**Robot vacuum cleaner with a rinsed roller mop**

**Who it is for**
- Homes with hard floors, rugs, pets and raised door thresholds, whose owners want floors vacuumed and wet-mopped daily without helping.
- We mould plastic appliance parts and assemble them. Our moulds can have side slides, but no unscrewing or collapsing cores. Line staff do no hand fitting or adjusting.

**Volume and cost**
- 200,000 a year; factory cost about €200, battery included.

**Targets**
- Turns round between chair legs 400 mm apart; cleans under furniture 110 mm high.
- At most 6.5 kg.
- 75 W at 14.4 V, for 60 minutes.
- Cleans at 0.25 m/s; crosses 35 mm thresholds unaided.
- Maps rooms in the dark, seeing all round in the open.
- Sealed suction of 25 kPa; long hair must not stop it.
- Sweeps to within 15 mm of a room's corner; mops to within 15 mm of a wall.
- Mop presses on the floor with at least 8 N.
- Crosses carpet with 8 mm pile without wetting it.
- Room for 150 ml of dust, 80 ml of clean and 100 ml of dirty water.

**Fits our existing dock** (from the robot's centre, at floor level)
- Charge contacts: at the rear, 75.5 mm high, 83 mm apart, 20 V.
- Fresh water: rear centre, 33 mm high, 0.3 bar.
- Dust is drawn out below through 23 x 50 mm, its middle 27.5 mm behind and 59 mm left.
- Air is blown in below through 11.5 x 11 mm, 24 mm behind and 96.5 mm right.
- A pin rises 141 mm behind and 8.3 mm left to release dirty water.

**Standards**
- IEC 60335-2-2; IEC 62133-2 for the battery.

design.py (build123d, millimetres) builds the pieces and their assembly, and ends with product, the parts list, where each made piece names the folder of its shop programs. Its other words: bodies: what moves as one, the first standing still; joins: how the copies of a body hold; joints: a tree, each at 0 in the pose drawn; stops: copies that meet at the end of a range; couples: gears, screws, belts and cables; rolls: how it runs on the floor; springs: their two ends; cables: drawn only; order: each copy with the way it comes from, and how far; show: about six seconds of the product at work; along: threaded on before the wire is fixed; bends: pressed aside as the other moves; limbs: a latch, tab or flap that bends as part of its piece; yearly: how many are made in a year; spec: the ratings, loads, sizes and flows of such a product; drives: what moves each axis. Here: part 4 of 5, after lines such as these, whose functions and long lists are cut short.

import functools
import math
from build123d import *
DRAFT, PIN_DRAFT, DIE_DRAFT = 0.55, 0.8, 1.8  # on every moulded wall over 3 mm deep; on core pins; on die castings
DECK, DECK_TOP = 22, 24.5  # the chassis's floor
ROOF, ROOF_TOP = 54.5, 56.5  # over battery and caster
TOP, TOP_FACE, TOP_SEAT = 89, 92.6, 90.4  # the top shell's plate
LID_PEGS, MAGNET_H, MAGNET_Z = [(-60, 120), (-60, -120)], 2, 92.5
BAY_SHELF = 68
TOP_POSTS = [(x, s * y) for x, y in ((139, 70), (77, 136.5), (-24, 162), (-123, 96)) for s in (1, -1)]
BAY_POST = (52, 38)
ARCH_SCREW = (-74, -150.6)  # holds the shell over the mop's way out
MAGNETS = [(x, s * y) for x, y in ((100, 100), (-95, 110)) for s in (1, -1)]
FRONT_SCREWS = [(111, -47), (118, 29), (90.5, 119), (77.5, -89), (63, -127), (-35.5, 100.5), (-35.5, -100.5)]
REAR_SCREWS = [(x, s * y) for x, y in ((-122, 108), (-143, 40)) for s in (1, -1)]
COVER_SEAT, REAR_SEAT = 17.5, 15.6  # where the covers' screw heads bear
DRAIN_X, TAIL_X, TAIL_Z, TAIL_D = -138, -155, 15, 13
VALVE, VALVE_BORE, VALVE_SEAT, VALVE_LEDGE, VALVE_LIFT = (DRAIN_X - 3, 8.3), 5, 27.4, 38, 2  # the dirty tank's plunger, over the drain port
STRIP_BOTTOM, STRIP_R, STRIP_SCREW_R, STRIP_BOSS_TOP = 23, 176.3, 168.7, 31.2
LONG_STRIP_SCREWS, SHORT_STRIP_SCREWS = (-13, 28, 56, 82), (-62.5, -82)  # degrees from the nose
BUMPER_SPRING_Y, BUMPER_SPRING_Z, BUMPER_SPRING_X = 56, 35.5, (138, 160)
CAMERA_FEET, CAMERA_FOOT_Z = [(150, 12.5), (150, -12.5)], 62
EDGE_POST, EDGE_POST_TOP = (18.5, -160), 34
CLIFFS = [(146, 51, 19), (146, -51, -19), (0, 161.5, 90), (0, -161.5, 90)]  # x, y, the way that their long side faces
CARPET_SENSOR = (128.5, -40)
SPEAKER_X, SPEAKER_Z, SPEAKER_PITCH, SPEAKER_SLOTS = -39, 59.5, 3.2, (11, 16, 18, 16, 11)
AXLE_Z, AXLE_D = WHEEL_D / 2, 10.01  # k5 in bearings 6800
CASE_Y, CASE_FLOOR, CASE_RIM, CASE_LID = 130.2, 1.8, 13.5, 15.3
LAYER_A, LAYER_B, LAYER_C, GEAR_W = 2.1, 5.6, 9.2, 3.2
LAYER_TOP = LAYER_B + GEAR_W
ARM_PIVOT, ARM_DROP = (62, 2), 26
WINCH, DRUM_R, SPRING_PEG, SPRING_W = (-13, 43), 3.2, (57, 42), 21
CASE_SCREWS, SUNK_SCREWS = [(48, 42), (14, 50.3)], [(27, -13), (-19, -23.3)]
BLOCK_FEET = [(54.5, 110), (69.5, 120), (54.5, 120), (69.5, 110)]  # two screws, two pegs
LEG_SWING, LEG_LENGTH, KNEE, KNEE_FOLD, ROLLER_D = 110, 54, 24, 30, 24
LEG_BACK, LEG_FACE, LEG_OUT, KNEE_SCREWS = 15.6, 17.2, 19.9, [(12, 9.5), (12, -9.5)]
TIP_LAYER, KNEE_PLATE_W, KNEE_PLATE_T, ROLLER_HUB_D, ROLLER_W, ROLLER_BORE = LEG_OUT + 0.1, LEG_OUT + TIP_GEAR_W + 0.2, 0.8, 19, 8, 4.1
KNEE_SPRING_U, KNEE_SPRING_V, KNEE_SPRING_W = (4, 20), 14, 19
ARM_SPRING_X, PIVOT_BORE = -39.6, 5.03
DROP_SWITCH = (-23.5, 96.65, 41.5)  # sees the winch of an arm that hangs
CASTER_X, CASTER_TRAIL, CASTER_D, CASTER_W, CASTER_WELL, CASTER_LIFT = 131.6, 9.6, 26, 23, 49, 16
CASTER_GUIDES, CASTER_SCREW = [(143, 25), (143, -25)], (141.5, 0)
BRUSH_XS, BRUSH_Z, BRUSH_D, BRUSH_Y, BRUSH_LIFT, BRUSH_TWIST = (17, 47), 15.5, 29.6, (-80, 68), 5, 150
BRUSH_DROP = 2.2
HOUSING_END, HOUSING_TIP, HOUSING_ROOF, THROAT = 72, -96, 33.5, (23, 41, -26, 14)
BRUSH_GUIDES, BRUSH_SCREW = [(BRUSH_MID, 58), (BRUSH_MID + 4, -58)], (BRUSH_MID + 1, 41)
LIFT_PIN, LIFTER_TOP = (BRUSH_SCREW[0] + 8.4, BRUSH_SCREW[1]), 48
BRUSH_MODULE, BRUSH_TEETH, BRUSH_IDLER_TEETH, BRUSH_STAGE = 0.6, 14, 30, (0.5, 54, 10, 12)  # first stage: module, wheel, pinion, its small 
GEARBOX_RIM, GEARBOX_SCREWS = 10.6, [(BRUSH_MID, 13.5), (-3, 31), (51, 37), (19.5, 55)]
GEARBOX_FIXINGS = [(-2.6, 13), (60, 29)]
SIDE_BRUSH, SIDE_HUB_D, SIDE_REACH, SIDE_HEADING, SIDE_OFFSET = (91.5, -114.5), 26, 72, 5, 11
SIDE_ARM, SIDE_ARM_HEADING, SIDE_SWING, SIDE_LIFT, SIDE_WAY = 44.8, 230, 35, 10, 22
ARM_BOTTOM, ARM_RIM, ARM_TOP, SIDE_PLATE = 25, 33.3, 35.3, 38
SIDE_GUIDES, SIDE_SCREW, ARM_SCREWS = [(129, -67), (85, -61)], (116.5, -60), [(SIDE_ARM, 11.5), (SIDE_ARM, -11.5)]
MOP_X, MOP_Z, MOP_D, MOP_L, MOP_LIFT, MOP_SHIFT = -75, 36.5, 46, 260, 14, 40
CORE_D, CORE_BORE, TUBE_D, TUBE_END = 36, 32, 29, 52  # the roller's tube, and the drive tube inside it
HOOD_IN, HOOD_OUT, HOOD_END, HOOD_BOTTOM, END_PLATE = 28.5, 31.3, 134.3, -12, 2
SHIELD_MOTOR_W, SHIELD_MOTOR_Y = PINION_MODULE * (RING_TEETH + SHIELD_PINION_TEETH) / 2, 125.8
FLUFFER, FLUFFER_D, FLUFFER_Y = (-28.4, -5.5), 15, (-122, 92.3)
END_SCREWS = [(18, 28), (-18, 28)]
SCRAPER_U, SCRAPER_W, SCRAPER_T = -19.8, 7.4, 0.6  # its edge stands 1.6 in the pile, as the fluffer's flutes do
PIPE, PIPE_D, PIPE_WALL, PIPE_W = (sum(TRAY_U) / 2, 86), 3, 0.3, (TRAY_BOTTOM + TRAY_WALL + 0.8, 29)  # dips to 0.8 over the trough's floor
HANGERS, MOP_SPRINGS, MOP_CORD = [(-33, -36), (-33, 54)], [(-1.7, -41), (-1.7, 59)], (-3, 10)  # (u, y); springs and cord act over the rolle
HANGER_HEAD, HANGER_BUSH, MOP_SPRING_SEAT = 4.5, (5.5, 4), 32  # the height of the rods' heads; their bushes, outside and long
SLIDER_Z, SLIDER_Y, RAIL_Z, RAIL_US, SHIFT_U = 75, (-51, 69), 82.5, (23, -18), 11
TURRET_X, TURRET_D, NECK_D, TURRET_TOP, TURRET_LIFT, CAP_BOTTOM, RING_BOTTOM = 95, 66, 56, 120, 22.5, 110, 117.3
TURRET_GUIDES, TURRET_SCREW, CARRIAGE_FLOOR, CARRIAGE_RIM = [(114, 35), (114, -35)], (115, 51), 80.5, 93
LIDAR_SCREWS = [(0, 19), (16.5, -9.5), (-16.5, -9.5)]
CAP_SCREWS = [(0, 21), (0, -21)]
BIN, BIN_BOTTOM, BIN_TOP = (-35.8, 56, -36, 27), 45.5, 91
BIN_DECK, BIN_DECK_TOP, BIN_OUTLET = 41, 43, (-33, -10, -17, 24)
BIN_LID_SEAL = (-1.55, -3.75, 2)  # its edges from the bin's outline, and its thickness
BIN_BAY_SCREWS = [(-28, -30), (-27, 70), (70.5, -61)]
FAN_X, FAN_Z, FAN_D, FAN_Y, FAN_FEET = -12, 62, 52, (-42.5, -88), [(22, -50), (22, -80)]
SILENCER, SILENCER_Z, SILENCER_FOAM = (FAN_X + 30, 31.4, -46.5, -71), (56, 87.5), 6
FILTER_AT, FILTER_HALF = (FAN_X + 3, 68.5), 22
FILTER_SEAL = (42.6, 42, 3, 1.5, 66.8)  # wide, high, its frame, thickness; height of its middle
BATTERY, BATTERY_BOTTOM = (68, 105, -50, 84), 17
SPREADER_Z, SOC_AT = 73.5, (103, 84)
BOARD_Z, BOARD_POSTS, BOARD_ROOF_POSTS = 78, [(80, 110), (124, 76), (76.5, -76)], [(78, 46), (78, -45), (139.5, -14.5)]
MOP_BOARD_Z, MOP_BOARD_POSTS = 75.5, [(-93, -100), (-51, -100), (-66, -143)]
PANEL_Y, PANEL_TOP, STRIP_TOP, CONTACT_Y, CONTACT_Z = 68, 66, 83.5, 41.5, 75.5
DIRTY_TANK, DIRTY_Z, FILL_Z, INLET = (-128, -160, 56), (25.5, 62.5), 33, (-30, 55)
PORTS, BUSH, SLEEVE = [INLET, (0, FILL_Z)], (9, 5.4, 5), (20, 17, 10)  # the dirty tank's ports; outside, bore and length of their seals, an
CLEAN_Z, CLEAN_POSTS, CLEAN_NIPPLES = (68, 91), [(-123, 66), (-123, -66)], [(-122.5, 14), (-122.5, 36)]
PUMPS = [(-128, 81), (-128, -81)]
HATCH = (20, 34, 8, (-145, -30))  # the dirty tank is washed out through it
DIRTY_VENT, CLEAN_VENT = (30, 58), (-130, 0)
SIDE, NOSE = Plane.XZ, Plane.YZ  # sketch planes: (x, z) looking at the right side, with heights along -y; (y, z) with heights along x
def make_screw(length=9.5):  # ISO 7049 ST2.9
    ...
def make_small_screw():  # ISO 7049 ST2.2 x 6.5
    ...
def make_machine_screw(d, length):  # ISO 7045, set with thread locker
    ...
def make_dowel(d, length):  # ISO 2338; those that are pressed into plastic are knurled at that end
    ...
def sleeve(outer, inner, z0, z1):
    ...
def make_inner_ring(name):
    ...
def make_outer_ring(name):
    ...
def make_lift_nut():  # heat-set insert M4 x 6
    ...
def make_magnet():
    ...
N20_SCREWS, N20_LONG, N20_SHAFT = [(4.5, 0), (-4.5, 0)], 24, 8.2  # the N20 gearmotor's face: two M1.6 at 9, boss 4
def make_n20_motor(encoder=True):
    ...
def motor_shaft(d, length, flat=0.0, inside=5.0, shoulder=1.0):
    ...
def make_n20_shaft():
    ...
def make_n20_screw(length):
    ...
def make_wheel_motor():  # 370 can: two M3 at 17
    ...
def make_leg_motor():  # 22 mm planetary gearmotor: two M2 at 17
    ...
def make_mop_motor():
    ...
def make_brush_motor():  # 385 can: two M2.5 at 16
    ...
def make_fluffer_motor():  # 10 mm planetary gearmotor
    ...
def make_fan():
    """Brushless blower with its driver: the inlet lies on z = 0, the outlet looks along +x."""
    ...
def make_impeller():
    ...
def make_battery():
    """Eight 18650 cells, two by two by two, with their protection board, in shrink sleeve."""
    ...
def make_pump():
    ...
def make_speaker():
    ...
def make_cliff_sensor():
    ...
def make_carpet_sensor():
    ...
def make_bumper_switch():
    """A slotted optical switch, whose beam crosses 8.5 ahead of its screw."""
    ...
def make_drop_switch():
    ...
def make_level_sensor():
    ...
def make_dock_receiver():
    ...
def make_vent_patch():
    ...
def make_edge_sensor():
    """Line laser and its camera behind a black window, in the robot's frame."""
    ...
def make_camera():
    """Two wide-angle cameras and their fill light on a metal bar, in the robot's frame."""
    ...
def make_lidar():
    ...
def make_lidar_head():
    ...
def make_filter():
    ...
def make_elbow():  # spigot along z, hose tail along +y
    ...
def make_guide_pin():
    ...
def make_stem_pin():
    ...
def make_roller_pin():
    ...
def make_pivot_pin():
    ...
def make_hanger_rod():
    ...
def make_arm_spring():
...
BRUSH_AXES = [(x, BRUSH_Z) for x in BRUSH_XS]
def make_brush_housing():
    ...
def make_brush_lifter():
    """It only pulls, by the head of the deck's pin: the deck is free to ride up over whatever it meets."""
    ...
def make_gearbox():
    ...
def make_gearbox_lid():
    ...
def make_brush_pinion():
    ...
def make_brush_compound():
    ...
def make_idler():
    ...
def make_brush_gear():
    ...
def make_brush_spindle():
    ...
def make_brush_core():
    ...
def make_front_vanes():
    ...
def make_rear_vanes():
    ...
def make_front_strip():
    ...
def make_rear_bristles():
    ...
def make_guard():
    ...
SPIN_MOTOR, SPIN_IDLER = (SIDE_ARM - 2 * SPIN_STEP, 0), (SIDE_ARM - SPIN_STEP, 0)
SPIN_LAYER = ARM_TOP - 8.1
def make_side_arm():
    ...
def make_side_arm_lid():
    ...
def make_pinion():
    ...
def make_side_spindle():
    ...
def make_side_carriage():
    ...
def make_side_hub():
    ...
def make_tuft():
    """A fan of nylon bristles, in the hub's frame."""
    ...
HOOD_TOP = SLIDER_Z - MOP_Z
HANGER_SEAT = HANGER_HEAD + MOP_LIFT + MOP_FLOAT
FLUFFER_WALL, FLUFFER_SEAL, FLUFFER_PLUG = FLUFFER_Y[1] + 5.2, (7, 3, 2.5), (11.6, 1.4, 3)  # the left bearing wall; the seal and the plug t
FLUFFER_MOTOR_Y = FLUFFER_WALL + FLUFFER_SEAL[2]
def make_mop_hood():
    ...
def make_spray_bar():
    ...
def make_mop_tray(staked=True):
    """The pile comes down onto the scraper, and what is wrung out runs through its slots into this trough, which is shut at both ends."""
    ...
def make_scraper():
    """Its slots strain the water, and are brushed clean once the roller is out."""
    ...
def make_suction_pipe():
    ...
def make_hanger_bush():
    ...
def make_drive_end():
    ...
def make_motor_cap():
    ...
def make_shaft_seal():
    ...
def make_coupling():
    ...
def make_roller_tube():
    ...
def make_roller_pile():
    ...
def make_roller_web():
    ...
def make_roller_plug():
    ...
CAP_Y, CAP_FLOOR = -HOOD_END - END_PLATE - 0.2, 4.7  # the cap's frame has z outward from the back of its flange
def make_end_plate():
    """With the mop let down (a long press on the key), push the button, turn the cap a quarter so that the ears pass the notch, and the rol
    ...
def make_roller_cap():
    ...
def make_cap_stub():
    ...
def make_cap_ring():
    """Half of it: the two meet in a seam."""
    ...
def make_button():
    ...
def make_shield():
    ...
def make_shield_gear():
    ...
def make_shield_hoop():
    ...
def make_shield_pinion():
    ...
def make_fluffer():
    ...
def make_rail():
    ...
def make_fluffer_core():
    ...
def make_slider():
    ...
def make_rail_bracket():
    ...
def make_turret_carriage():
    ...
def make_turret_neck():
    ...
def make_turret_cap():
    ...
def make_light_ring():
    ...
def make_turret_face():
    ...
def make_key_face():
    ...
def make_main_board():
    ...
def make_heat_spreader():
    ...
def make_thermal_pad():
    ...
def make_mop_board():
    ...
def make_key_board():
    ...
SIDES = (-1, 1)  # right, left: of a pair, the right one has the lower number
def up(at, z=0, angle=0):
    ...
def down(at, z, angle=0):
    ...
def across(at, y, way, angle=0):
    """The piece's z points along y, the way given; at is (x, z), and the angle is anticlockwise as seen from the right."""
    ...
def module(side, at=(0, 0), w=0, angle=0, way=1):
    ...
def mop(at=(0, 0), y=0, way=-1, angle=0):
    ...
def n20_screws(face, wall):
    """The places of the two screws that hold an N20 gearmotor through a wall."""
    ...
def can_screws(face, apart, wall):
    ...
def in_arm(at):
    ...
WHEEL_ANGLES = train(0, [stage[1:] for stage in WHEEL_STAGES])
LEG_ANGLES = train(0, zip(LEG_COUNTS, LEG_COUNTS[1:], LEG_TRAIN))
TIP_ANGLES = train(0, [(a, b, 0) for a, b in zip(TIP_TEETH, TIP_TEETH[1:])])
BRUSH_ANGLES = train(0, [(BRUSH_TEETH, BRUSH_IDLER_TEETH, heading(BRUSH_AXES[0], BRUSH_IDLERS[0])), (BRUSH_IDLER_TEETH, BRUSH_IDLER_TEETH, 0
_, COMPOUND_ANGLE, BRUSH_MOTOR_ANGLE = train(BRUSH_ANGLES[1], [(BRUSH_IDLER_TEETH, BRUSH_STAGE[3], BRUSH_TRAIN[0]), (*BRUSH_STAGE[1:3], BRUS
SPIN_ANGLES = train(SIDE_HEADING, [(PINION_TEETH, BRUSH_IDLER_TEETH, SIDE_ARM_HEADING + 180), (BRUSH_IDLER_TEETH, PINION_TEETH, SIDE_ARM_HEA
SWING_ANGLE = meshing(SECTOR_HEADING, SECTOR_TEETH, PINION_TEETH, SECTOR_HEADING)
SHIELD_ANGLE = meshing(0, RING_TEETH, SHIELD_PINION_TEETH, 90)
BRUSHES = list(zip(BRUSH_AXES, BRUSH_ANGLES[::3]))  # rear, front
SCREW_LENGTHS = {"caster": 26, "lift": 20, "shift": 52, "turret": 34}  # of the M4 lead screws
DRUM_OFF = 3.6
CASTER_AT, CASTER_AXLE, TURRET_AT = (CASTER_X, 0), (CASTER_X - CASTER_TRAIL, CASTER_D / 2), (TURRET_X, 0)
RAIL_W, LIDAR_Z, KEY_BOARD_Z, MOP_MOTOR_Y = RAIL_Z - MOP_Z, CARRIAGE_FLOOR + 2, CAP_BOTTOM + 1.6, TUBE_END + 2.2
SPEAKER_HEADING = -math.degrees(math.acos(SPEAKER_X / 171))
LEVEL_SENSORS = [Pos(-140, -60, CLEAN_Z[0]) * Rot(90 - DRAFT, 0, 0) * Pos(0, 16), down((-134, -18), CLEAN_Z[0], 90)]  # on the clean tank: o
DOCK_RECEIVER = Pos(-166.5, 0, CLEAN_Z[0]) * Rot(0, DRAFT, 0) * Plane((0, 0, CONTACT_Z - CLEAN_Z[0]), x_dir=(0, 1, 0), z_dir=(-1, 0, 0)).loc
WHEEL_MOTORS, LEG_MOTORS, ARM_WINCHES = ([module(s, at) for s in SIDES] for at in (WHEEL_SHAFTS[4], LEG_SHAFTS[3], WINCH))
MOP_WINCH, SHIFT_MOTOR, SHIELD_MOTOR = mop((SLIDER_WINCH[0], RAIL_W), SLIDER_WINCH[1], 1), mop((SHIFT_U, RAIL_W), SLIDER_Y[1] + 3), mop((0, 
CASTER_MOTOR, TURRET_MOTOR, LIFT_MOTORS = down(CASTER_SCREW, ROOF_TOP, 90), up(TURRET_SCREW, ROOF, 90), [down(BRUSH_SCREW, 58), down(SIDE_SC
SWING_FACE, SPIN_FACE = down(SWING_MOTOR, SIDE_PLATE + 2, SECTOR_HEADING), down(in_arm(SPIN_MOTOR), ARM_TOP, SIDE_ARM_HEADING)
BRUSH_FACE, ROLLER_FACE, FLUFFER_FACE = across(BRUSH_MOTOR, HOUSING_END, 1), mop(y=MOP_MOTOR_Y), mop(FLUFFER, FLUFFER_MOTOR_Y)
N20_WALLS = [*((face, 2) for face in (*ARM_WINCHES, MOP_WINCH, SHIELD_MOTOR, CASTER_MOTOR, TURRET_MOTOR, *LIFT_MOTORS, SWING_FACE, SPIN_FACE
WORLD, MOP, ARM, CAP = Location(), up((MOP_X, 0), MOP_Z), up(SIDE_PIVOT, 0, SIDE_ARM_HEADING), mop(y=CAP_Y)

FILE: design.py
if __name__ == "__main__":
    screw, small_screw = make_screw(), make_small_screw()
    n20, n20_shaft, magnet, nut = make_n20_motor(), make_n20_shaft(), make_magnet(), make_lift_nut()
    inner_ring, outer_ring, guide_pin, stem_pin = make_inner_ring("6800"), make_outer_ring("6800"), make_guide_pin(), make_stem_pin()
    m2_screw, n20_screw, idler, pinion = make_machine_screw(2, 5), make_machine_screw(1.6, 4), make_idler(), make_pinion()
    assembly = Compound(children=[
        # body
        WORLD * make_chassis(),  # Chassis-1
        WORLD * make_top_shell(),  # Top shell-1
        *[up(p, TOP_SEAT) * screw for p in (*TOP_POSTS, BAY_POST)],  # Top screw
        down(ARCH_SCREW, BAY_SHELF) * screw,  # Arch screw-1
        *[up(p, MAGNET_Z - MAGNET_H) * magnet for p in MAGNETS],  # Shell magnet
        WORLD * make_lid(),  # Lid-1
        *[up(p, MAGNET_Z) * magnet for p in MAGNETS],  # Lid magnet
        WORLD * make_front_cover(),  # Front cover-1
        *[down(p, COVER_SEAT) * screw for p in FRONT_SCREWS],  # Front cover screw
        WORLD * make_rear_cover(),  # Rear cover-1
        *[down(p, REAR_SEAT) * screw for p in REAR_SCREWS],  # Rear cover screw
        across((TAIL_X, TAIL_Z), 0, 1) * make_tail_roller(),  # Tail roller-1
        across((TAIL_X, TAIL_Z), -8, 1) * make_dowel(2, 16),  # Tail pin-1
        WORLD * make_contact_strip(),  # Contact strip-1
        *[contact_plane(s).location * Pos(0, CONTACT_Z, 172.9) * make_contact() for s in SIDES],  # Charge contact
        NOSE.rotated((0, 0, SPEAKER_HEADING)).location * Pos(0, SPEAKER_Z, 170.9) * Rot(180, 0, 0) * make_speaker(),  # Speaker-1
        # bumper and sensors
        WORLD * make_bumper(),  # Bumper-1
        WORLD * make_bezel(),  # Bezel-1
        WORLD * make_long_strip(),  # Long strip-1
        WORLD * make_short_strip(),  # Short strip-1
        *[down(p, STRIP_BOTTOM + 1.5) * small_screw for p in strip_screws(LONG_STRIP_SCREWS + SHORT_STRIP_SCREWS)],  # Strip screw
        *[NOSE.location * Pos(s * BUMPER_SPRING_Y, BUMPER_SPRING_Z, BUMPER_SPRING_X[0]) * make_bumper_spring() for s in SIDES],  # Bumper spring
        *[up(p, SWITCH_Z) * make_bumper_switch() for p in BUMPER_SWITCHES],  # Bumper switch
        *[up(p, SWITCH_Z + 1.6) * small_screw for p in BUMPER_SWITCHES],  # Switch screw
        WORLD * make_camera(),  # Camera-1
        WORLD * make_camera_window(),  # Camera window-1
        WORLD * make_lamp_lens(),  # Lamp lens-1
        *[up(p, CAMERA_FOOT_Z + 2) * screw for p in CAMERA_FEET],  # Camera screw
        WORLD * make_edge_sensor(),  # Edge sensor-1
        up(EDGE_POST, EDGE_POST_TOP + 2.5) * screw,  # Edge sensor screw-1
        *[up((x, y), DECK_TOP - 4.5, a) * make_cliff_sensor() for x, y, a in CLIFFS],  # Cliff sensor
        up(CARPET_SENSOR, DECK_TOP - 8.5) * make_carpet_sensor(),  # Carpet sensor-1
        # wheel and leg modules
        module(-1) * make_right_case(),  # Right case-1
        module(1) * make_left_case(),  # Left case-1
        module(-1) * make_right_case_lid(),  # Right case lid-1
        module(1) * make_left_case_lid(),  # Left case lid-1
        *[module(s, p, CASE_LID if p in CASE_SCREWS else CASE_RIM - 0.6) * small_screw for s in SIDES for p in CASE_SCREWS + SUNK_SCREWS],  # Case screw
        *[up((0, s * 115)) * make_pivot_block() for s in SIDES],  # Pivot block
        *[down((x, s * y), DECK) * screw for s in SIDES for x, y in BLOCK_FEET[:2]],  # Block screw
        *[module(s, ARM_PIVOT, -24.1, way=-1) * make_pivot_pin() for s in SIDES],  # Pivot pin
        *[NOSE.location * Pos(s * (CASE_Y + SPRING_W), AXLE_Z + SPRING_PEG[1], ARM_SPRING_X) * make_arm_spring() for s in SIDES],  # Arm spring
        *[face * make_wheel_motor() for face in WHEEL_MOTORS],  # Wheel motor
        *[place * make_machine_screw(3, 5) for face in WHEEL_MOTORS for place in can_screws(face, 17, CASE_FLOOR)],  # Wheel motor screw

        *[module(s, WHEEL_SHAFTS[4], 0, WHEEL_ANGLES[4]) * motor_shaft(2, LAYER_TOP + 0.2, 1.7, 10, LAYER_B) for s in SIDES],  # Wheel motor shaft
        *[module(s, WHEEL_SHAFTS[4], LAYER_B, WHEEL_ANGLES[4]) * make_motor_pinion() for s in SIDES],  # Motor pinion
        *[module(s, WHEEL_SHAFTS[3], LAYER_TOP, WHEEL_ANGLES[3], -1) * make_first_gear() for s in SIDES],  # First gear
        *[module(s, WHEEL_SHAFTS[2], LAYER_A, WHEEL_ANGLES[2]) * make_second_gear() for s in SIDES],  # Second gear
        *[module(s, WHEEL_SHAFTS[1], LAYER_TOP, WHEEL_ANGLES[1], -1) * make_third_gear() for s in SIDES],  # Third gear
        *[module(s, p) * make_dowel(2, 14) for s in SIDES for p in WHEEL_SHAFTS[2:4]],  # Thin gear pin
        *[module(s, p, w) * make_dowel(3, 15) for s in SIDES for p, w in ((WHEEL_SHAFTS[1], -6), (LEG_SHAFTS[1], 0), (LEG_SHAFTS[2], 0))],  # Gear pin
        *[module(s) * make_axle_gear() for s in SIDES],  # Axle gear
        *[module(s, w=w) * outer_ring for s in SIDES for w in (-3, -9.5)],  # Axle outer ring
        *[module(s, w=w) * inner_ring for s in SIDES for w in (-3, -9.5)],  # Axle inner ring
        *[module(s) * make_wheel_hub() for s in SIDES],  # Wheel hub
        *[module(s, w=WHEEL_IN) * make_tyre() for s in SIDES],  # Tyre
        *[module(s, w=WHEEL_IN + 2.6, way=-1) * screw for s in SIDES],  # Hub screw
        *[face * make_leg_motor() for face in LEG_MOTORS],  # Leg motor
        *[place * m2_screw for face in LEG_MOTORS for place in can_screws(face, 17, CASE_FLOOR)],  # Leg motor screw
        *[module(s, LEG_SHAFTS[3], 0, LEG_ANGLES[3]) * motor_shaft(4, LAYER_C + 4, 3.5, 10) for s in SIDES],  # Leg motor shaft
        *[module(s, LEG_SHAFTS[3], LAYER_C, LEG_ANGLES[3]) * make_leg_pinion() for s in SIDES],  # Leg pinion
        *[module(s, LEG_SHAFTS[k], LAYER_C, LEG_ANGLES[k]) * make_leg_idler() for s in SIDES for k in (1, 2)],  # Leg idler
        *[module(s) * make_leg_gear() for s in SIDES],  # Leg gear
        module(-1) * make_right_thigh(),  # Right thigh-1
        module(1) * make_left_thigh(),  # Left thigh-1
        *[module(s, w=LEG_AXLE_W) * make_dowel(4, 22) for s in SIDES],  # Leg axle
        *[module(s, TIP_SHAFTS[k], TIP_LAYER, TIP_ANGLES[k]) * make_tip_gear() for s in SIDES for k in (0, 4)],  # Tip gear
        *[module(s, TIP_SHAFTS[k], TIP_LAYER, TIP_ANGLES[k]) * make_tip_idler() for s in SIDES for k in (1, 2)],  # Tip idler
        *[module(s, TIP_SHAFTS[3], TIP_LAYER, TIP_ANGLES[3]) * make_shin_idler() for s in SIDES],  # Shin idler
        module(-1) * make_right_shin(),  # Right shin-1
        module(1) * make_left_shin(),  # Left shin-1
        *[module(s, (KNEE, 0), LEG_BACK + 0.1) * make_dowel(4, 8) for s in SIDES],  # Knee pin
        *[module(s, w=KNEE_PLATE_W) * make_knee_plate() for s in SIDES],  # Knee plate
        *[module(s, p, KNEE_PLATE_W + KNEE_PLATE_T) * small_screw for s in SIDES for p in KNEE_SCREWS],  # Knee screw
        *[NOSE.location * Pos(s * (CASE_Y + KNEE_SPRING_W), AXLE_Z + KNEE_SPRING_V, KNEE_SPRING_U[0]) * make_knee_spring() for s in SIDES],  # Knee spring
        *[module(s, (LEG_LENGTH, 0), LEG_BACK - 8.3) * make_leg_roller() for s in SIDES],  # Leg roller
        *[module(s, (LEG_LENGTH, 0), LEG_BACK - 8.3) * make_leg_tyre() for s in SIDES],  # Leg tyre
        *[module(s, (LEG_LENGTH, 0), LEG_BACK - 8.3, way=-1) * make_roller_pin() for s in SIDES],  # Roller pin
        *[across(DROP_SWITCH[::2], s * DROP_SWITCH[1], s) * make_drop_switch() for s in SIDES],  # Drop switch
        # the small gearmotors, their drums, screws and nuts
        *[face * n20 for face in (*ARM_WINCHES, MOP_WINCH)],  # Winch motor
        *[face * n20_shaft for face in (*ARM_WINCHES, MOP_WINCH)],  # Winch shaft
        *[face * Pos(0, 0, DRUM_OFF) * make_drum() for face in (*ARM_WINCHES, MOP_WINCH)],  # Drum
        *[place * n20_screw for face, wall in N20_WALLS for place in n20_screws(face, wall)],  # Gearmotor screw
        *[face * n20 for face in LIFT_MOTORS],  # Lift motor
        *[face * make_n20_screw(SCREW_LENGTHS["lift"]) for face in LIFT_MOTORS],  # Lift screw
        *[place * nut for place in (up(BRUSH_SCREW, LIFTER_TOP), up(SIDE_SCREW, 35), up(CASTER_SCREW, ROOF - 1.5), up(TURRET_SCREW, TOP - 1), mop((SHIFT_U, RAIL_W), SLIDER_Y[1], 1))],  # Lift nut
        *[up(p, z) * guide_pin for guides, z in ((BRUSH_GUIDES, 62), (SIDE_GUIDES, 44 + SIDE_LIFT)) for p in guides],  # Guide pin
        *[place * stem_pin for place in (up(CASTER_AT, 44.1), down(SIDE_PIVOT, ARM_BOTTOM - 0.1))],  # Stem pin
        # caster
        CASTER_MOTOR * n20,  # Caster motor-1
        CASTER_MOTOR * make_n20_screw(SCREW_LENGTHS["caster"]),  # Caster screw-1
        *[up(p, 17) * make_dowel(4, 45) for p in CASTER_GUIDES],  # Caster guide
        WORLD * make_caster_carrier(),  # Caster carrier-1
        up(CASTER_AT) * make_caster_fork(),  # Caster fork-1
        across(CASTER_AXLE, 0, 1) * make_caster_wheel(),  # Caster wheel-1
        across(CASTER_AXLE, -14, 1) * make_dowel(3, 28),  # Caster axle-1
        # main brushes
        WORLD * make_brush_housing(),  # Brush housing-1
        WORLD * make_brush_lifter(),  # Brush lifter-1
        up(LIFT_PIN, LIFTER_TOP) * make_roller_pin(),  # Lift pin-1
        WORLD * make_guard(),  # Brush guard-1
        WORLD * make_gearbox(),  # Gearbox-1
        WORLD * make_gearbox_lid(),  # Gearbox lid-1
        *[across(p, HOUSING_END + GEARBOX_RIM + 1.8, 1) * small_screw for p in GEARBOX_SCREWS],  # Gearbox lid screw
        *[across(p, HOUSING_END + 1.8, 1) * small_screw for p in GEARBOX_FIXINGS],  # Gearbox screw
        BRUSH_FACE * make_brush_motor(),  # Brush motor-1
        *[place * make_machine_screw(2.5, 5) for place in can_screws(BRUSH_FACE, 16, 1.8)],  # Brush motor screw
        across(BRUSH_MOTOR, HOUSING_END, 1, BRUSH_MOTOR_ANGLE) * motor_shaft(2.3, 10.3, 2, 10, 7),  # Brush motor shaft-1
        across(BRUSH_MOTOR, HOUSING_END + 7, 1, BRUSH_MOTOR_ANGLE) * make_brush_pinion(),  # Brush pinion-1
        across(BRUSH_COMPOUND, HOUSING_END + 7 + GEAR_W, -1, COMPOUND_ANGLE) * make_brush_compound(),  # Brush compound gear-1
        *[place * idler for place in (*(across(p, HOUSING_END + 2.2, 1, a) for p, a in zip(BRUSH_IDLERS, BRUSH_ANGLES[1:])), up(in_arm(SPIN_IDLER), SPIN_LAYER, SPIN_ANGLES[1]))],  # Idler
        across(BRUSH_IDLERS[0], HOUSING_END - 3.2, 1) * make_dowel(3, 10),  # Idler pin-1
        *[across(p, HOUSING_END + y, 1) * make_dowel(3, 12) for p, y in ((BRUSH_IDLERS[1], -3.2), (BRUSH_COMPOUND, 0))],  # Gearbox pin
        *[across(p, HOUSING_END - 2.2, 1) * make_outer_ring("684") for p in BRUSH_AXES],  # Spindle outer ring
        *[across(p, HOUSING_END - 2.2, 1) * make_inner_ring("684") for p in BRUSH_AXES],  # Spindle inner ring
        *[across(p, HOUSING_END + GEARBOX_RIM, 1) * make_outer_ring("683") for p in BRUSH_AXES],  # Tip outer ring
        *[across(p, HOUSING_END + GEARBOX_RIM, 1) * make_inner_ring("683") for p in BRUSH_AXES],  # Tip inner ring
        *[across(p, HOUSING_END - 2.2, 1, a) * make_brush_spindle() for p, a in BRUSHES],  # Brush spindle
        *[across(p, HOUSING_END + 2.2, 1, a) * make_brush_gear() for p, a in BRUSHES],  # Brush gear
        *[across(p, BRUSH_Y[1], -1, a) * make_brush_core() for p, a in BRUSHES],  # Brush core
        across(BRUSH_AXES[0], BRUSH_Y[1], -1) * make_rear_vanes(),  # Rear vanes-1
        across(BRUSH_AXES[1], BRUSH_Y[1], -1) * make_front_vanes(),  # Front vanes-1
        *[across(BRUSH_AXES[0], BRUSH_Y[1], -1, a) * make_rear_bristles() for a in (45, 225)],  # Rear bristles
        *[across(BRUSH_AXES[1], BRUSH_Y[1], -1, a) * make_front_strip() for a in (45, 225)],  # Front plush
        # side brush
        WORLD * make_side_carriage(),  # Side carriage-1
        SWING_FACE * n20,  # Swing motor-1
        down(SWING_MOTOR, SIDE_PLATE + 2, SWING_ANGLE) * n20_shaft,  # Swing shaft-1
        ARM * make_side_arm(),  # Side arm-1
        ARM * make_side_arm_lid(),  # Side arm lid-1
        *[up(in_arm(p), ARM_TOP) * small_screw for p in ARM_SCREWS],  # Side arm screw
        SPIN_FACE * make_n20_motor(encoder=False),  # Spin motor-1
        down(in_arm(SPIN_MOTOR), ARM_TOP, SPIN_ANGLES[2]) * n20_shaft,  # Spin shaft-1
        *[place * pinion for place in (up(SWING_MOTOR, ARM_RIM - 1.3, SWING_ANGLE), up(in_arm(SPIN_MOTOR), SPIN_LAYER, SPIN_ANGLES[2]))],  # Pinion
        up(in_arm(SPIN_IDLER), ARM_BOTTOM) * make_dowel(3, 8),  # Spin pin-1
        up(SIDE_BRUSH, 0, SIDE_HEADING) * make_side_spindle(),  # Side spindle-1
        up(SIDE_BRUSH, 0, SIDE_HEADING) * make_side_hub(),  # Side brush hub-1
        *[up(SIDE_BRUSH, 0, SIDE_HEADING + 120 * k) * make_tuft() for k in range(3)],  # Tuft
        down(SIDE_BRUSH, 15.8) * screw,  # Side brush screw-1
        # mop
        *[across((0, 0), y, -1) * make_rail_bracket() for y in (SLIDER_Y[0] - MOP_SHIFT, SLIDER_Y[1] + 3)],  # Rail bracket
        *[mop((u, RAIL_W), SLIDER_Y[1] + 3) * make_rail() for u in RAIL_US],  # Rail
        SHIFT_MOTOR * n20,  # Shift motor-1
        SHIFT_MOTOR * make_n20_screw(SCREW_LENGTHS["shift"]),  # Shift screw-1
        MOP * make_slider(),  # Slider-1
        *[MOP * down(p, HANGER_HEAD) * make_hanger_rod() for p in HANGERS],  # Hanger rod
        *[MOP * up(p, w) * make_hanger_bush() for w in (HANGER_SEAT, HOOD_TOP - HANGER_BUSH[1]) for p in HANGERS],  # Hanger bush
        *[MOP * up(p, MOP_SPRING_SEAT) * make_mop_spring() for p in MOP_SPRINGS],  # Mop spring
        MOP * make_mop_hood(),  # Mop hood-1
        MOP * up(MOP_CORD, 36.4) * small_screw,  # Cord screw-1
        MOP * make_spray_bar(),  # Spray bar-1
        MOP * make_mop_tray(),  # Mop tray-1
        MOP * up((0, 0), SCRAPER_W) * make_scraper(),  # Scraper-1
        MOP * up(PIPE, PIPE_W[0]) * make_suction_pipe(),  # Suction pipe-1
        MOP * make_drive_end(),  # Drive end-1
        MOP * make_end_plate(),  # End plate-1
        *[mop(p, HOOD_END + END_PLATE, 1) * small_screw for p in END_SCREWS],  # End screw
        ROLLER_FACE * make_mop_motor(),  # Roller motor-1
        *[place * m2_screw for place in can_screws(ROLLER_FACE, 17, 2.2)],  # Roller motor screw
        ROLLER_FACE * motor_shaft(4, 14, 3.5, 10, 4.9),  # Roller motor shaft-1
        mop(y=HOOD_END + END_PLATE, way=1) * make_motor_cap(),  # Motor cap-1
        mop(y=TUBE_END + 0.5) * make_shaft_seal(),  # Shaft seal-1
        mop(y=TUBE_END - 2.7) * make_coupling(),  # Coupling-1
        mop(y=MOP_L / 2) * make_roller_tube(),  # Roller tube-1
        mop(y=MOP_L / 2) * make_roller_pile(),  # Roller pile-1
        mop(y=TUBE_END - 13.9, way=1) * make_roller_web(),  # Roller web-1
        mop(y=-MOP_L / 2, way=1) * make_roller_plug(),  # Roller plug-1
        mop(y=2 - MOP_L / 2, way=1) * outer_ring,  # Roller outer ring-1
        mop(y=2 - MOP_L / 2, way=1) * inner_ring,  # Roller inner ring-1
        CAP * make_roller_cap(),  # Roller cap-1
        CAP * make_cap_stub(),  # Cap stub-1
        *[CAP * up((0, 0), 2.1, a) * make_cap_ring() for a in (0, 180)],  # Cap ring
        CAP * make_button(),  # Button-1
        CAP * Pos(0, 0, -CAP_FLOOR) * make_button_spring(),  # Button spring-1
        MOP * make_shield(),  # Shield-1
        MOP * make_shield_gear(),  # Shield gear-1
        MOP * make_shield_hoop(),  # Shield hoop-1
        SHIELD_MOTOR * n20,  # Shield motor-1
        mop((0, SHIELD_MOTOR_W), SHIELD_MOTOR_Y, 1, SHIELD_ANGLE) * n20_shaft,  # Shield shaft-1
        mop((0, SHIELD_MOTOR_W), SHIELD_MOTOR_Y + DRUM_OFF, 1, SHIELD_ANGLE) * make_shield_pinion(),  # Shield pinion-1
        mop(FLUFFER, FLUFFER_Y[1]) * make_fluffer(),  # Fluffer-1
        mop(FLUFFER, FLUFFER_Y[1]) * make_fluffer_core(),  # Fluffer core-1
        mop(FLUFFER, FLUFFER_Y[0] - 3.4, 1) * make_dowel(3, 12),  # Fluffer pin-1
        FLUFFER_FACE * make_fluffer_motor(),  # Fluffer motor-1
        FLUFFER_FACE * motor_shaft(3, 14.5),  # Fluffer shaft-1
        FLUFFER_FACE * sleeve(*FLUFFER_SEAL[:2], 0, FLUFFER_SEAL[2]),  # Fluffer seal-1
        mop(FLUFFER, FLUFFER_MOTOR_Y + 27, 1) * sleeve(*FLUFFER_PLUG[:2], 0, FLUFFER_PLUG[2]),  # Fluffer plug-1
        # turret
        TURRET_MOTOR * n20,  # Turret motor-1
        TURRET_MOTOR * make_n20_screw(SCREW_LENGTHS["turret"]),  # Turret screw-1
        *[up(p, 40) * make_dowel(4, 50) for p in TURRET_GUIDES],  # Turret post
        WORLD * make_turret_carriage(),  # Turret carriage-1
        up(TURRET_AT, LIDAR_Z) * make_lidar(),  # Lidar-1
        up(TURRET_AT, LIDAR_Z) * make_lidar_head(),  # Lidar head-1
        *[up(TURRET_AT) * down(p, CARRIAGE_FLOOR + 0.5) * m2_screw for p in LIDAR_SCREWS],  # Lidar screw
        up(TURRET_AT) * make_turret_neck(),  # Turret neck-1
        up(TURRET_AT) * make_turret_cap(),  # Turret cap-1
        up(TURRET_AT, KEY_BOARD_Z) * make_key_board(),  # Key board-1
        *[up(TURRET_AT) * up(p, KEY_BOARD_Z + 1) * small_screw for p in CAP_SCREWS],  # Turret cap screw
        up(TURRET_AT) * make_light_ring(),  # Light ring-1
        up(TURRET_AT, TURRET_TOP - 0.5) * make_turret_face(),  # Turret face-1
        up(TURRET_AT, TURRET_TOP - 0.5) * make_key_face(),  # Key face-1
        # air
        WORLD * make_bin_bay(),  # Bin bay-1
        *[up(p, BIN_DECK_TOP) * screw for p in BIN_BAY_SCREWS],  # Bay screw
        WORLD * make_throat_seal(),  # Throat seal-1
        WORLD * make_bin(),  # Bin-1
        WORLD * make_bin_lid(),  # Bin lid-1
        up((0, 0), BIN_TOP - BIN_LID_SEAL[2]) * make_bin_lid_seal(),  # Bin lid seal-1
        Pos(FILTER_AT[0], BIN[2] - 1, TOP) * Rot(DRAFT - 90, 0, 0) * Pos(0, TOP - FILTER_SEAL[4]) * make_filter_seal(),  # Filter seal-1
        up((0, 0), BIN_BOTTOM - 1) * make_bin_flap(),  # Bin flap-1
        across(FILTER_AT, BIN[2] + 11.65, -1) * make_filter(),  # Filter-1
        across((FAN_X, FAN_Z), FAN_Y[0], 1) * make_fan_seal(),  # Fan seal-1
        across((FAN_X, FAN_Z), FAN_Y[0], -1) * make_fan(),  # Fan-1
        across((FAN_X, FAN_Z), FAN_Y[0], -1) * make_impeller(),  # Impeller-1
        *[up(p, FAN_Z - 10) * screw for p in FAN_FEET],  # Fan screw
        WORLD * make_silencer(),  # Silencer-1
        across((0, 0), SILENCER[3] + SILENCER_FOAM, -1) * make_silencer_foam(),  # Silencer foam-1
        # water
        WORLD * make_clean_tank(),  # Clean tank-1
        WORLD * make_clean_lid(),  # Clean tank lid-1
        *[up(p, CLEAN_Z[0] + 2.4) * screw for p in CLEAN_POSTS],  # Tank screw
        WORLD * make_dirty_tank(),  # Dirty tank-1
        WORLD * make_tank_panel(),  # Tank panel-1
        up(VALVE, VALVE_SEAT) * make_drain_valve(),  # Drain valve-1
        up(VALVE, VALVE_SEAT + 1.6) * make_valve_spring(),  # Valve spring-1
        up(HATCH[3], DIRTY_Z[1] - 0.1) * make_tank_plug(),  # Tank plug-1
        *[place * make_vent_patch() for place in (NOSE.location * Pos(*DIRTY_VENT, DIRTY_TANK[0]), down(CLEAN_VENT, CLEAN_Z[1]))],  # Vent patch
        *[place * make_level_sensor() for place in LEVEL_SENSORS],  # Level sensor
        DOCK_RECEIVER * make_dock_receiver(),  # Dock receiver-1
        *[Plane((DIRTY_TANK[0] + 8, y, z), x_dir=(0, 1, 0), z_dir=(-1, 0, 0)).location * Rot(0, 0, a) * make_elbow() for y, z, a in ((*INLET, 90), (0, FILL_Z, 180))],  # Elbow
        *[NOSE.location * Pos(y, z, DIRTY_TANK[0]) * sleeve(*BUSH[:2], 0, -BUSH[2]) for y, z in PORTS],  # Port seal
        *[up(p, DECK_TOP) * make_pump() for p in PUMPS],  # Pump
        *[up(p, DECK_TOP) * sleeve(*SLEEVE[:2], 0, SLEEVE[2]) for p in PUMPS],  # Pump mount
        # electrics
        across(((BATTERY[0] + BATTERY[1]) / 2, (BATTERY_BOTTOM + ROOF) / 2), BATTERY[3], -1) * make_battery(),  # Battery-1
        WORLD * make_heat_spreader(),  # Heat spreader-1
        up(SOC_AT, BOARD_Z - 1.5) * make_thermal_pad(),  # Thermal pad-1
        up((0, 0), BOARD_Z) * make_main_board(),  # Main board-1
        *[up(p, BOARD_Z + 1.6) * make_screw(13) for p in BOARD_POSTS + BOARD_ROOF_POSTS],  # Board screw
        up((0, 0), MOP_BOARD_Z) * make_mop_board(),  # Mop board-1
        *[up(p, MOP_BOARD_Z + 1.6) * small_screw for p in MOP_BOARD_POSTS],  # Mop board screw
    ])


# ================================================================ product
GREY, BLACK, GLOSS, INSIDE, NATURAL = "#2b2b2d plastic", "#18181a plastic", "#0a0a0c plastic", "#3a3a3d plastic", "#ece9df plastic"
X, Y, Z, BACK, RIGHT, DOWN = [1, 0, 0], [0, 1, 0], [0, 0, 1], [-1, 0, 0], [0, -1, 0], [0, 0, -1]
HANDS = list(enumerate(zip(SIDES, ("Right", "Left"))))


def made(material, finish, *names, **more):
    return {name: {"folder": name.lower().replace(" ", "_"), "material": material, "finish": finish, **more} for name in names}


def bought(what, *names, **more):
    return {name: {"bought": what, **more} for name in names}


def knurled(d, length, name):
    return bought(f"knurled dowel pin {d} x {length}", name, finish="steel", material="steel")


def tapped(d, pitch, deep, *centres):
    return [{"male": False, "d": d, "pitch": pitch, "from": [*c, 0], "to": [*c, -deep]} for c in centres]


def motor(what, case, shaft, grams, holes, **more):
    return {**bought(what, case, finish="steel", material="steel", grams=grams, threads=holes), **bought(what, shaft, finish="steel", material="steel", **more)}


def gearmotor(name, rpm, encoder=True):
    return motor(f"N20 geared motor 12 V 1 W, {rpm} rpm" + ", with Hall encoder" * encoder, f"{name} motor", f"{name} shaft", 11, tapped(1.6, 0.35, 3, *N20_SCREWS))

def screw_motor(name):
    long = SCREW_LENGTHS[name.lower()]
    return motor(f"N20 geared motor 12 V 1 W, 1000 rpm, with Hall encoder and lead screw M4 x {long}", f"{name} motor", f"{name} screw", 13, tapped(1.6, 0.35, 3, *N20_SCREWS),
                 threads=[{"male": True, "d": 4, "pitch": 0.7, "from": [0, 0, 0.5], "to": [0, 0, long]}])


def copies(name, *numbers):
    return [f"{name}-{n}" for n in numbers or [1]]


def share(name, count, k):
    """The k-th lot of `count` copies."""
    return copies(name, *range(k * count + 1, (k + 1) * count + 1))


def ones(*names):
    return [f"{name}-1" for name in names]


def n20_pair(face):
    return share("Gearmotor screw", 2, [f for f, _ in N20_WALLS].index(face))


def spot(place):
    return [round(v, 2) for v in place.position]


def hinge(name, on, place, axis, limits=None, **more):
    return {"name": name, "type": "hinge", "on": on, "moves": name, "at": spot(place), "axis": axis, **({"range": limits} if limits else {}), **more}


def slide(name, on, place, axis, travel, **more):
    return {"name": name, "type": "slide", "on": on, "moves": name, "at": spot(place), "axis": axis, "range": [0, travel], **more}


def geared(follows, drive, ratio, *between):
    return {"follows": follows, "drive": drive, "ratio": ratio, "between": list(between)}


def drive(joint, case, shaft, rated, peak, speed):
    return {"joint": joint, "by": [case, shaft], "rated": rated, "peak": peak, "speed": speed}


def put(names, way=None, travel=30, **more):
    return {"put": names if isinstance(names, list) else [names], **({"from": way, "travel": travel} if way else {}), **more}


def group(name, steps, way=None, travel=30, **more):
    return [{"group": name, "steps": steps}, put(f"@{name}", way, travel, **more)]


BLOWER = "brushless fan motor 14.4 V 45 W, 30 kPa, with driver"
PIECES = {
    **made("PC-ABS V0", BLACK, "Chassis"),
    **made("PC-ABS", GREY, "Top shell", "Bumper", "Long strip", "Short strip"),
    **made("PC", GREY, "Lid"),
    **made("PC-ABS", BLACK, "Front cover", "Rear cover", "Bezel", "Brush housing", "Brush guard", "Bin bay", "Wheel hub", "Turret carriage", "Turret cap", "Dirty tank", "Tank panel", "Silencer"),
    **made("PC-ABS", BLACK, "Roller cap", "Cap stub", "Mop hood", "Drive end", "End plate", "Roller web", "Roller plug", "Roller tube", "Spray bar"),
    **made("PC-ABS", BLACK, "Mop tray", set=True),
    **made("ABS", GLOSS, "Button"),
    **made("PC-ABS", INSIDE, "Clean tank", "Clean tank lid"),
    **made("PC", GLOSS, "Camera window", "Turret neck", "Contact strip"),  # a black grade that passes infrared
    **made("PC", BLACK, "Shield", "Shield gear", "Shield hoop"),
    **made("PC", "#4aa8f0 plastic", "Light ring"),
    **made("PC", "#d8dadc plastic", "Lamp lens"),
    **made("PC", "clear", "Bin", "Bin lid"),
    **made("PA6-GF30", BLACK, "Right case", "Left case", "Caster fork", "Gearbox", "Gearbox lid", "Side arm", "Brush core"),
    **made("acetal (POM)", BLACK, "Tail roller", "Caster wheel", "Caster carrier", "Side carriage", "Side arm lid", "Slider", "Leg roller", "Brush lifter"),
    **made("acetal (POM)", NATURAL, "Motor pinion", "First gear", "Second gear", "Brush pinion", "Brush compound gear", "Idler", "Brush gear", "Side spindle"),
    **made("sintered steel", "steel", "Leg pinion", "Leg idler", "Leg gear", "Tip gear", "Tip idler", "Shin idler", "Drum", "Pinion"),
    **made("sintered stainless steel", "stainless steel", "Coupling", "Shield pinion"),
    **made("sintered bronze", "bronze", "Third gear"),
    **made("zinc", "#18181a paint", "Right case lid", "Left case lid", "Right thigh", "Left thigh", "Right shin", "Left shin", "Pivot block"),
    **made("zinc", "zinc", "Axle gear", "Rail bracket"),
    **made("aluminium A380", "aluminium", "Heat spreader"),
    **made("TPU", BLACK, "Tyre", "Leg tyre", "Rear vanes", "Side brush hub"),
    **made("TPE", BLACK, "Motor cap"),
    **made("TPU", "#e08a30 plastic", "Front vanes"),
    **made("silicone", "#55585c rubber", "Throat seal", "Drain valve", "Tank plug", "Fluffer"),
    **made("rubber EPDM", "black rubber", "Bin flap"),
    **made("foam", "black foam", "Fan seal", "Filter seal", "Bin lid seal", "Silencer foam"),
    **made("cold-heading steel C10C", "nickel", "Pivot pin", "Roller pin", "Guide pin", "Stem pin"),
    **made("cold-heading steel C10C", "nickel", "Lift pin", folder="roller_pin"),
    **made("stainless steel 304", "stainless steel", "Hanger rod", "Rail", "Fluffer core", "Knee plate", "Scraper", "Arm spring", "Knee spring", "Bumper spring", "Mop spring", "Button spring", "Valve spring", "Suction pipe"),
    **made("stainless steel 303", "stainless steel", "Brush spindle"),
    **made("aluminium 5052-H32", "#c9bfa0 anodised aluminium", "Cap ring"),
    **made("stainless steel 304", "#2a2a2c paint", "Turret face", "Key face"),
    **made("brass C260", "nickel", "Charge contact"),
    **made("FR4", "green", "Main board", "Mop board", "Key board"),
    **bought("TAPPING 2.9x9.5", "Top screw", "Arch screw", "Front cover screw", "Rear cover screw", "Edge sensor screw", "Block screw", "Hub screw", "Side brush screw", "Bay screw", "Fan screw", "Tank screw", "Camera screw"),
    **bought("TAPPING 2.9x13", "Board screw"),
    **bought("TAPPING 2.2x6.5", "Strip screw", "Switch screw", "Case screw", "Knee screw", "Gearbox lid screw", "Gearbox screw", "Side arm screw", "Cord screw", "End screw", "Turret cap screw", "Mop board screw"),
    **bought("ISO7045 M1.6x4", "Gearmotor screw"), **bought("ISO7045 M2x5", "Leg motor screw", "Roller motor screw", "Lidar screw"), **bought("ISO7045 M2.5x5", "Brush motor screw"),
    **bought("ISO7045 M3x5", "Wheel motor screw"),
    **bought("ISO2338 2x16", "Tail pin"), **bought("ISO2338 3x12", "Fluffer pin"), **bought("ISO2338 4x8", "Knee pin"),
    **knurled(2, 14, "Thin gear pin"), **knurled(3, 8, "Spin pin"), **knurled(3, 10, "Idler pin"), **knurled(3, 12, "Gearbox pin"), **knurled(3, 15, "Gear pin"), **knurled(3, 28, "Caster axle"),
    **knurled(4, 22, "Leg axle"), **knurled(4, 45, "Caster guide"), **knurled(4, 50, "Turret post"),
    **bought("BEARING 6800", "Axle outer ring", "Axle inner ring", "Roller outer ring", "Roller inner ring"), **bought("BEARING 684", "Spindle outer ring", "Spindle inner ring"),
    **bought("BEARING 683", "Tip outer ring", "Tip inner ring"),  # all bearings are sealed on both sides, and the roller's is stainless
    **bought("INSERT M4x6", "Lift nut"), **bought("MAGNET 6x2", "Shell magnet", "Lid magnet"),
    **motor("370 motor 14.4 V 5 W, 5300 rpm, with Hall encoder", "Wheel motor", "Wheel motor shaft", 58, tapped(3, 0.5, 4, (0, 8.5), (0, -8.5))),
    **motor("22 mm planetary geared motor 14.4 V 5 W, 30 rpm, with Hall encoder", "Leg motor", "Leg motor shaft", 105, tapped(2, 0.4, 4, (0, 8.5), (0, -8.5))),
    **motor("22 mm planetary geared motor 14.4 V 5 W, 100 rpm", "Roller motor", "Roller motor shaft", 98, tapped(2, 0.4, 4, (0, 8.5), (0, -8.5))),
    **motor("385 motor 14.4 V 12 W, 7600 rpm", "Brush motor", "Brush motor shaft", 78, tapped(2.5, 0.45, 4, (0, 8), (0, -8))),
    **motor("10 mm planetary geared motor 12 V 1 W, 1000 rpm", "Fluffer motor", "Fluffer shaft", 11, []),
    **gearmotor("Winch", 30), **gearmotor("Swing", 30), **gearmotor("Shield", 30), **gearmotor("Spin", 200, False),
    **screw_motor("Caster"), **screw_motor("Lift"), **screw_motor("Shift"), **screw_motor("Turret"),
    **bought(BLOWER, "Fan", finish=BLACK, material="PA6-GF30", grams=165), **bought(BLOWER, "Impeller", finish="aluminium", material="aluminium", grams=15),
    **bought("lidar 5 V 1.5 W with scan motor", "Lidar", finish=BLACK, material="PC", grams=38, threads=[{**t, "to": [*t["to"][:2], 5]} for t in tapped(2, 0.4, 5, *LIDAR_SCREWS)]),
    **bought("lidar 5 V 1.5 W with scan motor", "Lidar head", finish=BLACK, material="PC", grams=16),
    **bought("lithium-ion pack 4S2P 14.4 V 6400 mAh with protection board and thermistor", "Battery", finish="#3b6fb5 plastic", material="cells", grams=397),
    **bought("diaphragm water pump 12 V 2 W", "Pump", finish=INSIDE, material="PPS", grams=32),
    **bought("speaker 8 ohm 1 W, 20 mm", "Speaker", finish=BLACK, material="steel", grams=4),
    **bought("infrared cliff sensor 5 V", "Cliff sensor", finish=GLOSS, material="PC", grams=3),
    **bought("ultrasonic carpet sensor 5 V", "Carpet sensor", finish=INSIDE, material="aluminium", grams=6),
    **bought("slotted optical switch 5 V", "Bumper switch", finish=BLACK, material="PC", grams=1),
    **bought("reflective optical switch 3.3 V", "Drop switch", finish=BLACK, material="PC", grams=0.5),
    **bought("capacitive level sensor 5 V", "Level sensor", finish=BLACK, material="PC", grams=1),
    **bought("infrared receiver 5 V, 38 kHz", "Dock receiver", finish=BLACK, material="PC", grams=0.5),
    **bought("self-adhesive vent membrane 8 on polyester, tight to 0.6 bar", "Vent patch", finish=NATURAL, material="polyester", grams=0.02),
    **bought("PTFE-lined plain bush 4 x 5.5 x 4", "Hanger bush", finish="bronze", material="PTFE on bronze", grams=0.3),
    **bought("lip seal 3 x 7 x 2.5", "Fluffer seal", finish="black rubber", material="rubber NBR", grams=0.15),
    **bought("rubber wire seal 1.4 x 11.6 x 3", "Fluffer plug", finish="black rubber", material="rubber EPDM"),
    **bought("line laser edge sensor module 5 V", "Edge sensor", finish=GLOSS, material="PC", grams=12),
    **bought("stereo camera module 5 V 1.5 W with fill light", "Camera", finish=GLOSS, material="aluminium", grams=28),
    **bought("pleated filter cassette E11, 44 x 40 x 9", "Filter", finish="white paper", material="paper", grams=8),
    **bought("self-adhesive thermal pad 20 x 20 x 1.5", "Thermal pad", finish="#8c96a8 rubber", material="acrylic rubber", grams=1),
    **bought("hose elbow 6 to 4", "Elbow", finish=NATURAL, material="acetal", grams=0.5),
    **bought("rubber bush 5.4 x 9 x 5", "Port seal", finish="black rubber", material="rubber EPDM"), **bought("silicone sleeve 17 x 20 x 10", "Pump mount", finish="#55585c rubber", material="silicone"),
    **bought("lip seal 4 x 10 x 3", "Shaft seal", finish="black rubber", material="rubber NBR", grams=0.3),
    **bought("microfibre pile sleeve 36 x 46 x 260", "Roller pile", finish="#b4b4b4 fabric", material="fabric", grams=48),
    **bought("nylon bristle tuft", "Tuft", finish="#6c6c70 plastic", material="nylon bristles", grams=0.4, flexible=True),
    **bought("nylon bristle strip, 7 high", "Rear bristles", finish="#77777b plastic", material="nylon bristles", grams=2, flexible=True),
    **bought("nylon plush strip, 2 high", "Front plush", finish=BLACK, material="fabric", grams=1),
}

BODIES, JOINS, JOINTS, STOPS, COUPLES, COILS, DRIVES, ORDER = {"frame": []}, [], [], [], [], [], [], []


def joined(how, host, *guests):
    JOINS.extend([guest, host, how] for guest in guests)


def moving(joint, *members):
    BODIES[joint["moves"]] = list(members)
    JOINTS.append(joint)


def stopped(joint, *ends):
    STOPS.extend({"joint": joint, "at": at, "between": [a, b]} for at, a, b in ends)


def screw_driven(name, on, face, axis, case, screw, nut, newtons, sense=1):
    """A slide that an N20 gearmotor works by its lead screw."""
    moving(hinge(f"{name} screw", on, face, axis), screw)
    COUPLES.append(geared(f"{name} screw", name, -sense * 360 / 0.7, screw, nut))
    DRIVES.append(drive(name, case, screw, newtons, 3 * newtons, 11))


ORDER += [put("Chassis-1"), put(copies("Cliff sensor", 1, 2, 3, 4) + ones("Carpet sensor"), Z, 90), put(copies("Pump mount", 1, 2), Z, 70), put(copies("Pump", 1, 2), Z, 70), put(copies("Elbow", 1, 2), Z, 70),
          put(copies("Drop switch", 1, 2), Z, 60), put(copies("Bumper switch", 1, 2), Z, 60), put(copies("Switch screw", 1, 2), Z, 60),
          put("Lift nut-2", Z, 70), put(copies("Turret post", 1, 2), Z, 60), put(copies("Caster guide", 1, 2), Z, 80)]
joined("glue", "Chassis-1", *copies("Cliff sensor", 1, 2, 3, 4), "Carpet sensor-1", *copies("Elbow", 1, 2), *copies("Drop switch", 1, 2))
for n in (1, 2):
    joined("press", f"Pump mount-{n}", f"Pump-{n}")
joined("press", "Chassis-1", *copies("Pump mount", 1, 2), "Lift nut-2", *copies("Turret post", 1, 2), *copies("Caster guide", 1, 2), *copies("Guide pin", 3, 4))

# ---- caster and tail roller
moving(slide("caster lift", "frame", up(CASTER_AT, 44), DOWN, CASTER_LIFT, lifted=True), "Caster carrier-1", "Lift nut-3")
screw_driven("caster lift", "frame", CASTER_MOTOR, DOWN, "Caster motor-1", "Caster screw-1", "Lift nut-3", 25)
moving(hinge("caster swivel", "caster lift", up(CASTER_AT, 36), Z), "Caster fork-1", "Stem pin-1", "Caster axle-1")
moving(hinge("caster wheel", "caster swivel", across(CASTER_AXLE, 0, 1), Y), "Caster wheel-1")
moving(hinge("tail roller", "frame", across((TAIL_X, TAIL_Z), 0, 1), Y), "Tail roller-1")
stopped("caster lift", (0, "Caster carrier-1", "Chassis-1"), (CASTER_LIFT, "Caster carrier-1", "Front cover-1"))
joined("press", "Caster carrier-1", "Lift nut-3")
joined("press", "Caster fork-1", "Stem pin-1", "Caster axle-1")
joined("press", "Rear cover-1", "Tail pin-1")
ORDER += [put(ones("Caster motor", "Caster screw"), Z, 60), put(n20_pair(CASTER_MOTOR), DOWN, 60), put(ones("Turret motor", "Turret screw"), DOWN, 80), put(n20_pair(TURRET_MOTOR), Z, 50),
          *group("caster", [put("Caster fork-1"), put("Caster wheel-1", DOWN), put("Caster axle-1", Y, 40), put("Caster carrier-1", Z), put("Stem pin-1", Z), put("Lift nut-3", Z)], DOWN, 60)]

# ---- main brushes
OUTER_RINGS, INNER_RINGS = (copies(f"Spindle {ring} ring", 1, 2) + copies(f"Tip {ring} ring", 1, 2) for ring in ("outer", "inner"))
GEARBOX_PINS = ["Idler pin-1", *copies("Gearbox pin", 1, 2)]
moving(slide("brush lift", "frame", up(BRUSH_SCREW, LIFTER_TOP), Z, BRUSH_LIFT, range=[-BRUSH_DROP, BRUSH_LIFT], lifted=True), "Brush lifter-1", "Lift nut-1")
moving(slide("brush float", "brush lift", up(LIFT_PIN, LIFTER_TOP), Z, BRUSH_LIFT, holds_by="load"), *ones("Brush housing", "Brush guard", "Gearbox", "Gearbox lid", "Brush motor", "Lift pin"), *copies("Gearbox lid screw", 1, 2, 3, 4),
       *copies("Gearbox screw", 1, 2), *copies("Brush motor screw", 1, 2), *copies("Guide pin", 1, 2), *GEARBOX_PINS, *OUTER_RINGS)
screw_driven("brush lift", "frame", LIFT_MOTORS[0], Z, "Lift motor-1", "Lift screw-1", "Lift nut-1", 25)
stopped("brush lift", (-BRUSH_DROP, "Guide pin-1", "Bin bay-1"), (BRUSH_LIFT, "Brush housing-1", "Bin bay-1"))
stopped("brush float", (0, "Lift pin-1", "Brush lifter-1"), (BRUSH_LIFT, "Brush housing-1", "Bin bay-1"))
BRUSH_STEPS = []
for k, (name, vane, rows) in enumerate((("rear brush", "Rear vanes-1", copies("Rear bristles", 1, 2)), ("front brush", "Front vanes-1", copies("Front plush", 1, 2)))):
    spindle, gear, core = (f"{piece}-{k + 1}" for piece in ("Brush spindle", "Brush gear", "Brush core"))
    moving(hinge(name, "brush float", across(BRUSH_AXES[k], HOUSING_END, 1), Y), spindle, gear, core, vane, *rows, *INNER_RINGS[k::2])
    moving(hinge(f"{name} idler", "brush float", across(BRUSH_IDLERS[k], HOUSING_END, 1), Y), f"Idler-{k + 1}")
    joined("press", spindle, gear, *INNER_RINGS[k::2])
    joined("overmould", core, vane)
    joined("glue", vane, *rows)
    BRUSH_STEPS += group(name, [put(core), put(vane, RIGHT, 160), put(rows, in_place="wound")], RIGHT, 40)
moving(hinge("brush compound gear", "brush float", across(BRUSH_COMPOUND, HOUSING_END, 1), Y), "Brush compound gear-1")
moving(hinge("brush pinion", "brush float", BRUSH_FACE, Y), "Brush pinion-1", "Brush motor shaft-1")
COUPLES += [geared("rear brush idler", "rear brush", -BRUSH_TEETH / BRUSH_IDLER_TEETH, "Idler-1", "Brush gear-1"), geared("front brush idler", "rear brush idler", -1, "Idler-2", "Idler-1"),
            geared("front brush", "front brush idler", -BRUSH_IDLER_TEETH / BRUSH_TEETH, "Brush gear-2", "Idler-2"),
            geared("brush compound gear", "rear brush idler", -BRUSH_IDLER_TEETH / BRUSH_STAGE[3], "Brush compound gear-1", "Idler-1"),
            geared("brush pinion", "brush compound gear", -BRUSH_STAGE[1] / BRUSH_STAGE[2], "Brush pinion-1", "Brush compound gear-1")]
DRIVES.append(drive("rear brush", "Brush motor-1", "Brush motor shaft-1", 0.07, 0.13, 7200))
joined("press", "Gearbox-1", *GEARBOX_PINS, *OUTER_RINGS[:2])
joined("press", "Gearbox lid-1", *OUTER_RINGS[2:])
joined("press", "Brush lifter-1", "Lift nut-1")
joined("press", "Brush housing-1", "Lift pin-1", *copies("Guide pin", 1, 2))
joined("press", "Brush motor shaft-1", "Brush pinion-1")
joined("snap", "Brush housing-1", "Brush guard-1")
ORDER += group("brush deck", [
    put("Gearbox-1"), *(put([OUTER_RINGS[k], INNER_RINGS[k]], Y) for k in (0, 1)), put(GEARBOX_PINS, Y), put(ones("Brush motor", "Brush motor shaft"), RIGHT), put(copies("Brush motor screw", 1, 2), Y),
    put(copies("Brush spindle", 1, 2), RIGHT), put(copies("Brush gear", 1, 2), Y), put("Idler-1", Y), put("Idler-2", Y), put("Brush compound gear-1", Y), put("Brush pinion-1", Y), *BRUSH_STEPS,
    put("Brush housing-1", RIGHT, 170), put(copies("Gearbox screw", 1, 2), Y),
    *group("gearbox lid", [put("Gearbox lid-1"), *(put([OUTER_RINGS[k], INNER_RINGS[k]], RIGHT) for k in (2, 3))], Y), put(copies("Gearbox lid screw", 1, 2, 3, 4), Y),
    *group("lifter", [put("Brush lifter-1"), put("Lift nut-1", Z)], Z), put("Lift pin-1", Z)], Z, 100)

# ---- air
moving(hinge("fan", "frame", across((FAN_X, FAN_Z), FAN_Y[0], 1), Y), "Impeller-1")
DRIVES.append(drive("fan", "Fan-1", "Impeller-1", 0.005, 0.01, 390000))
joined("glue", "Fan-1", "Fan seal-1", "Silencer-1")
joined("press", "Silencer-1", "Silencer foam-1")
joined("press", "Bin bay-1", "Throat seal-1")
joined("glue", "Bin-1", "Bin flap-1")  # along its rear edge
joined("glue", "Bin bay-1", "Filter seal-1")
joined("glue", "Bin lid-1", "Bin lid seal-1")
joined("snap", "Bin-1", "Bin lid-1")
joined("rests", "Bin bay-1", "Bin-1")
ORDER += [*group("bin bay", [put("Bin bay-1"), put(["Lift motor-1", "Lift screw-1"], Z, 50), put(n20_pair(LIFT_MOTORS[0]), DOWN), put("Throat seal-1", Z, 60), put("Filter seal-1", path=[[0, 4, 0], [0, 0, 50]])], Z, 70),
          put(copies("Bay screw", 1, 2, 3), Z, 60), put(copies("Guide pin", 1, 2), Z, 70),
          *group("blower", [put(ones("Fan", "Impeller")), put("Fan seal-1", Y)], Z, 70), put(copies("Fan screw", 1, 2), Z, 60),
          *group("silencer", [put("Silencer-1"), put("Silencer foam-1", RIGHT)], Z, 50)]
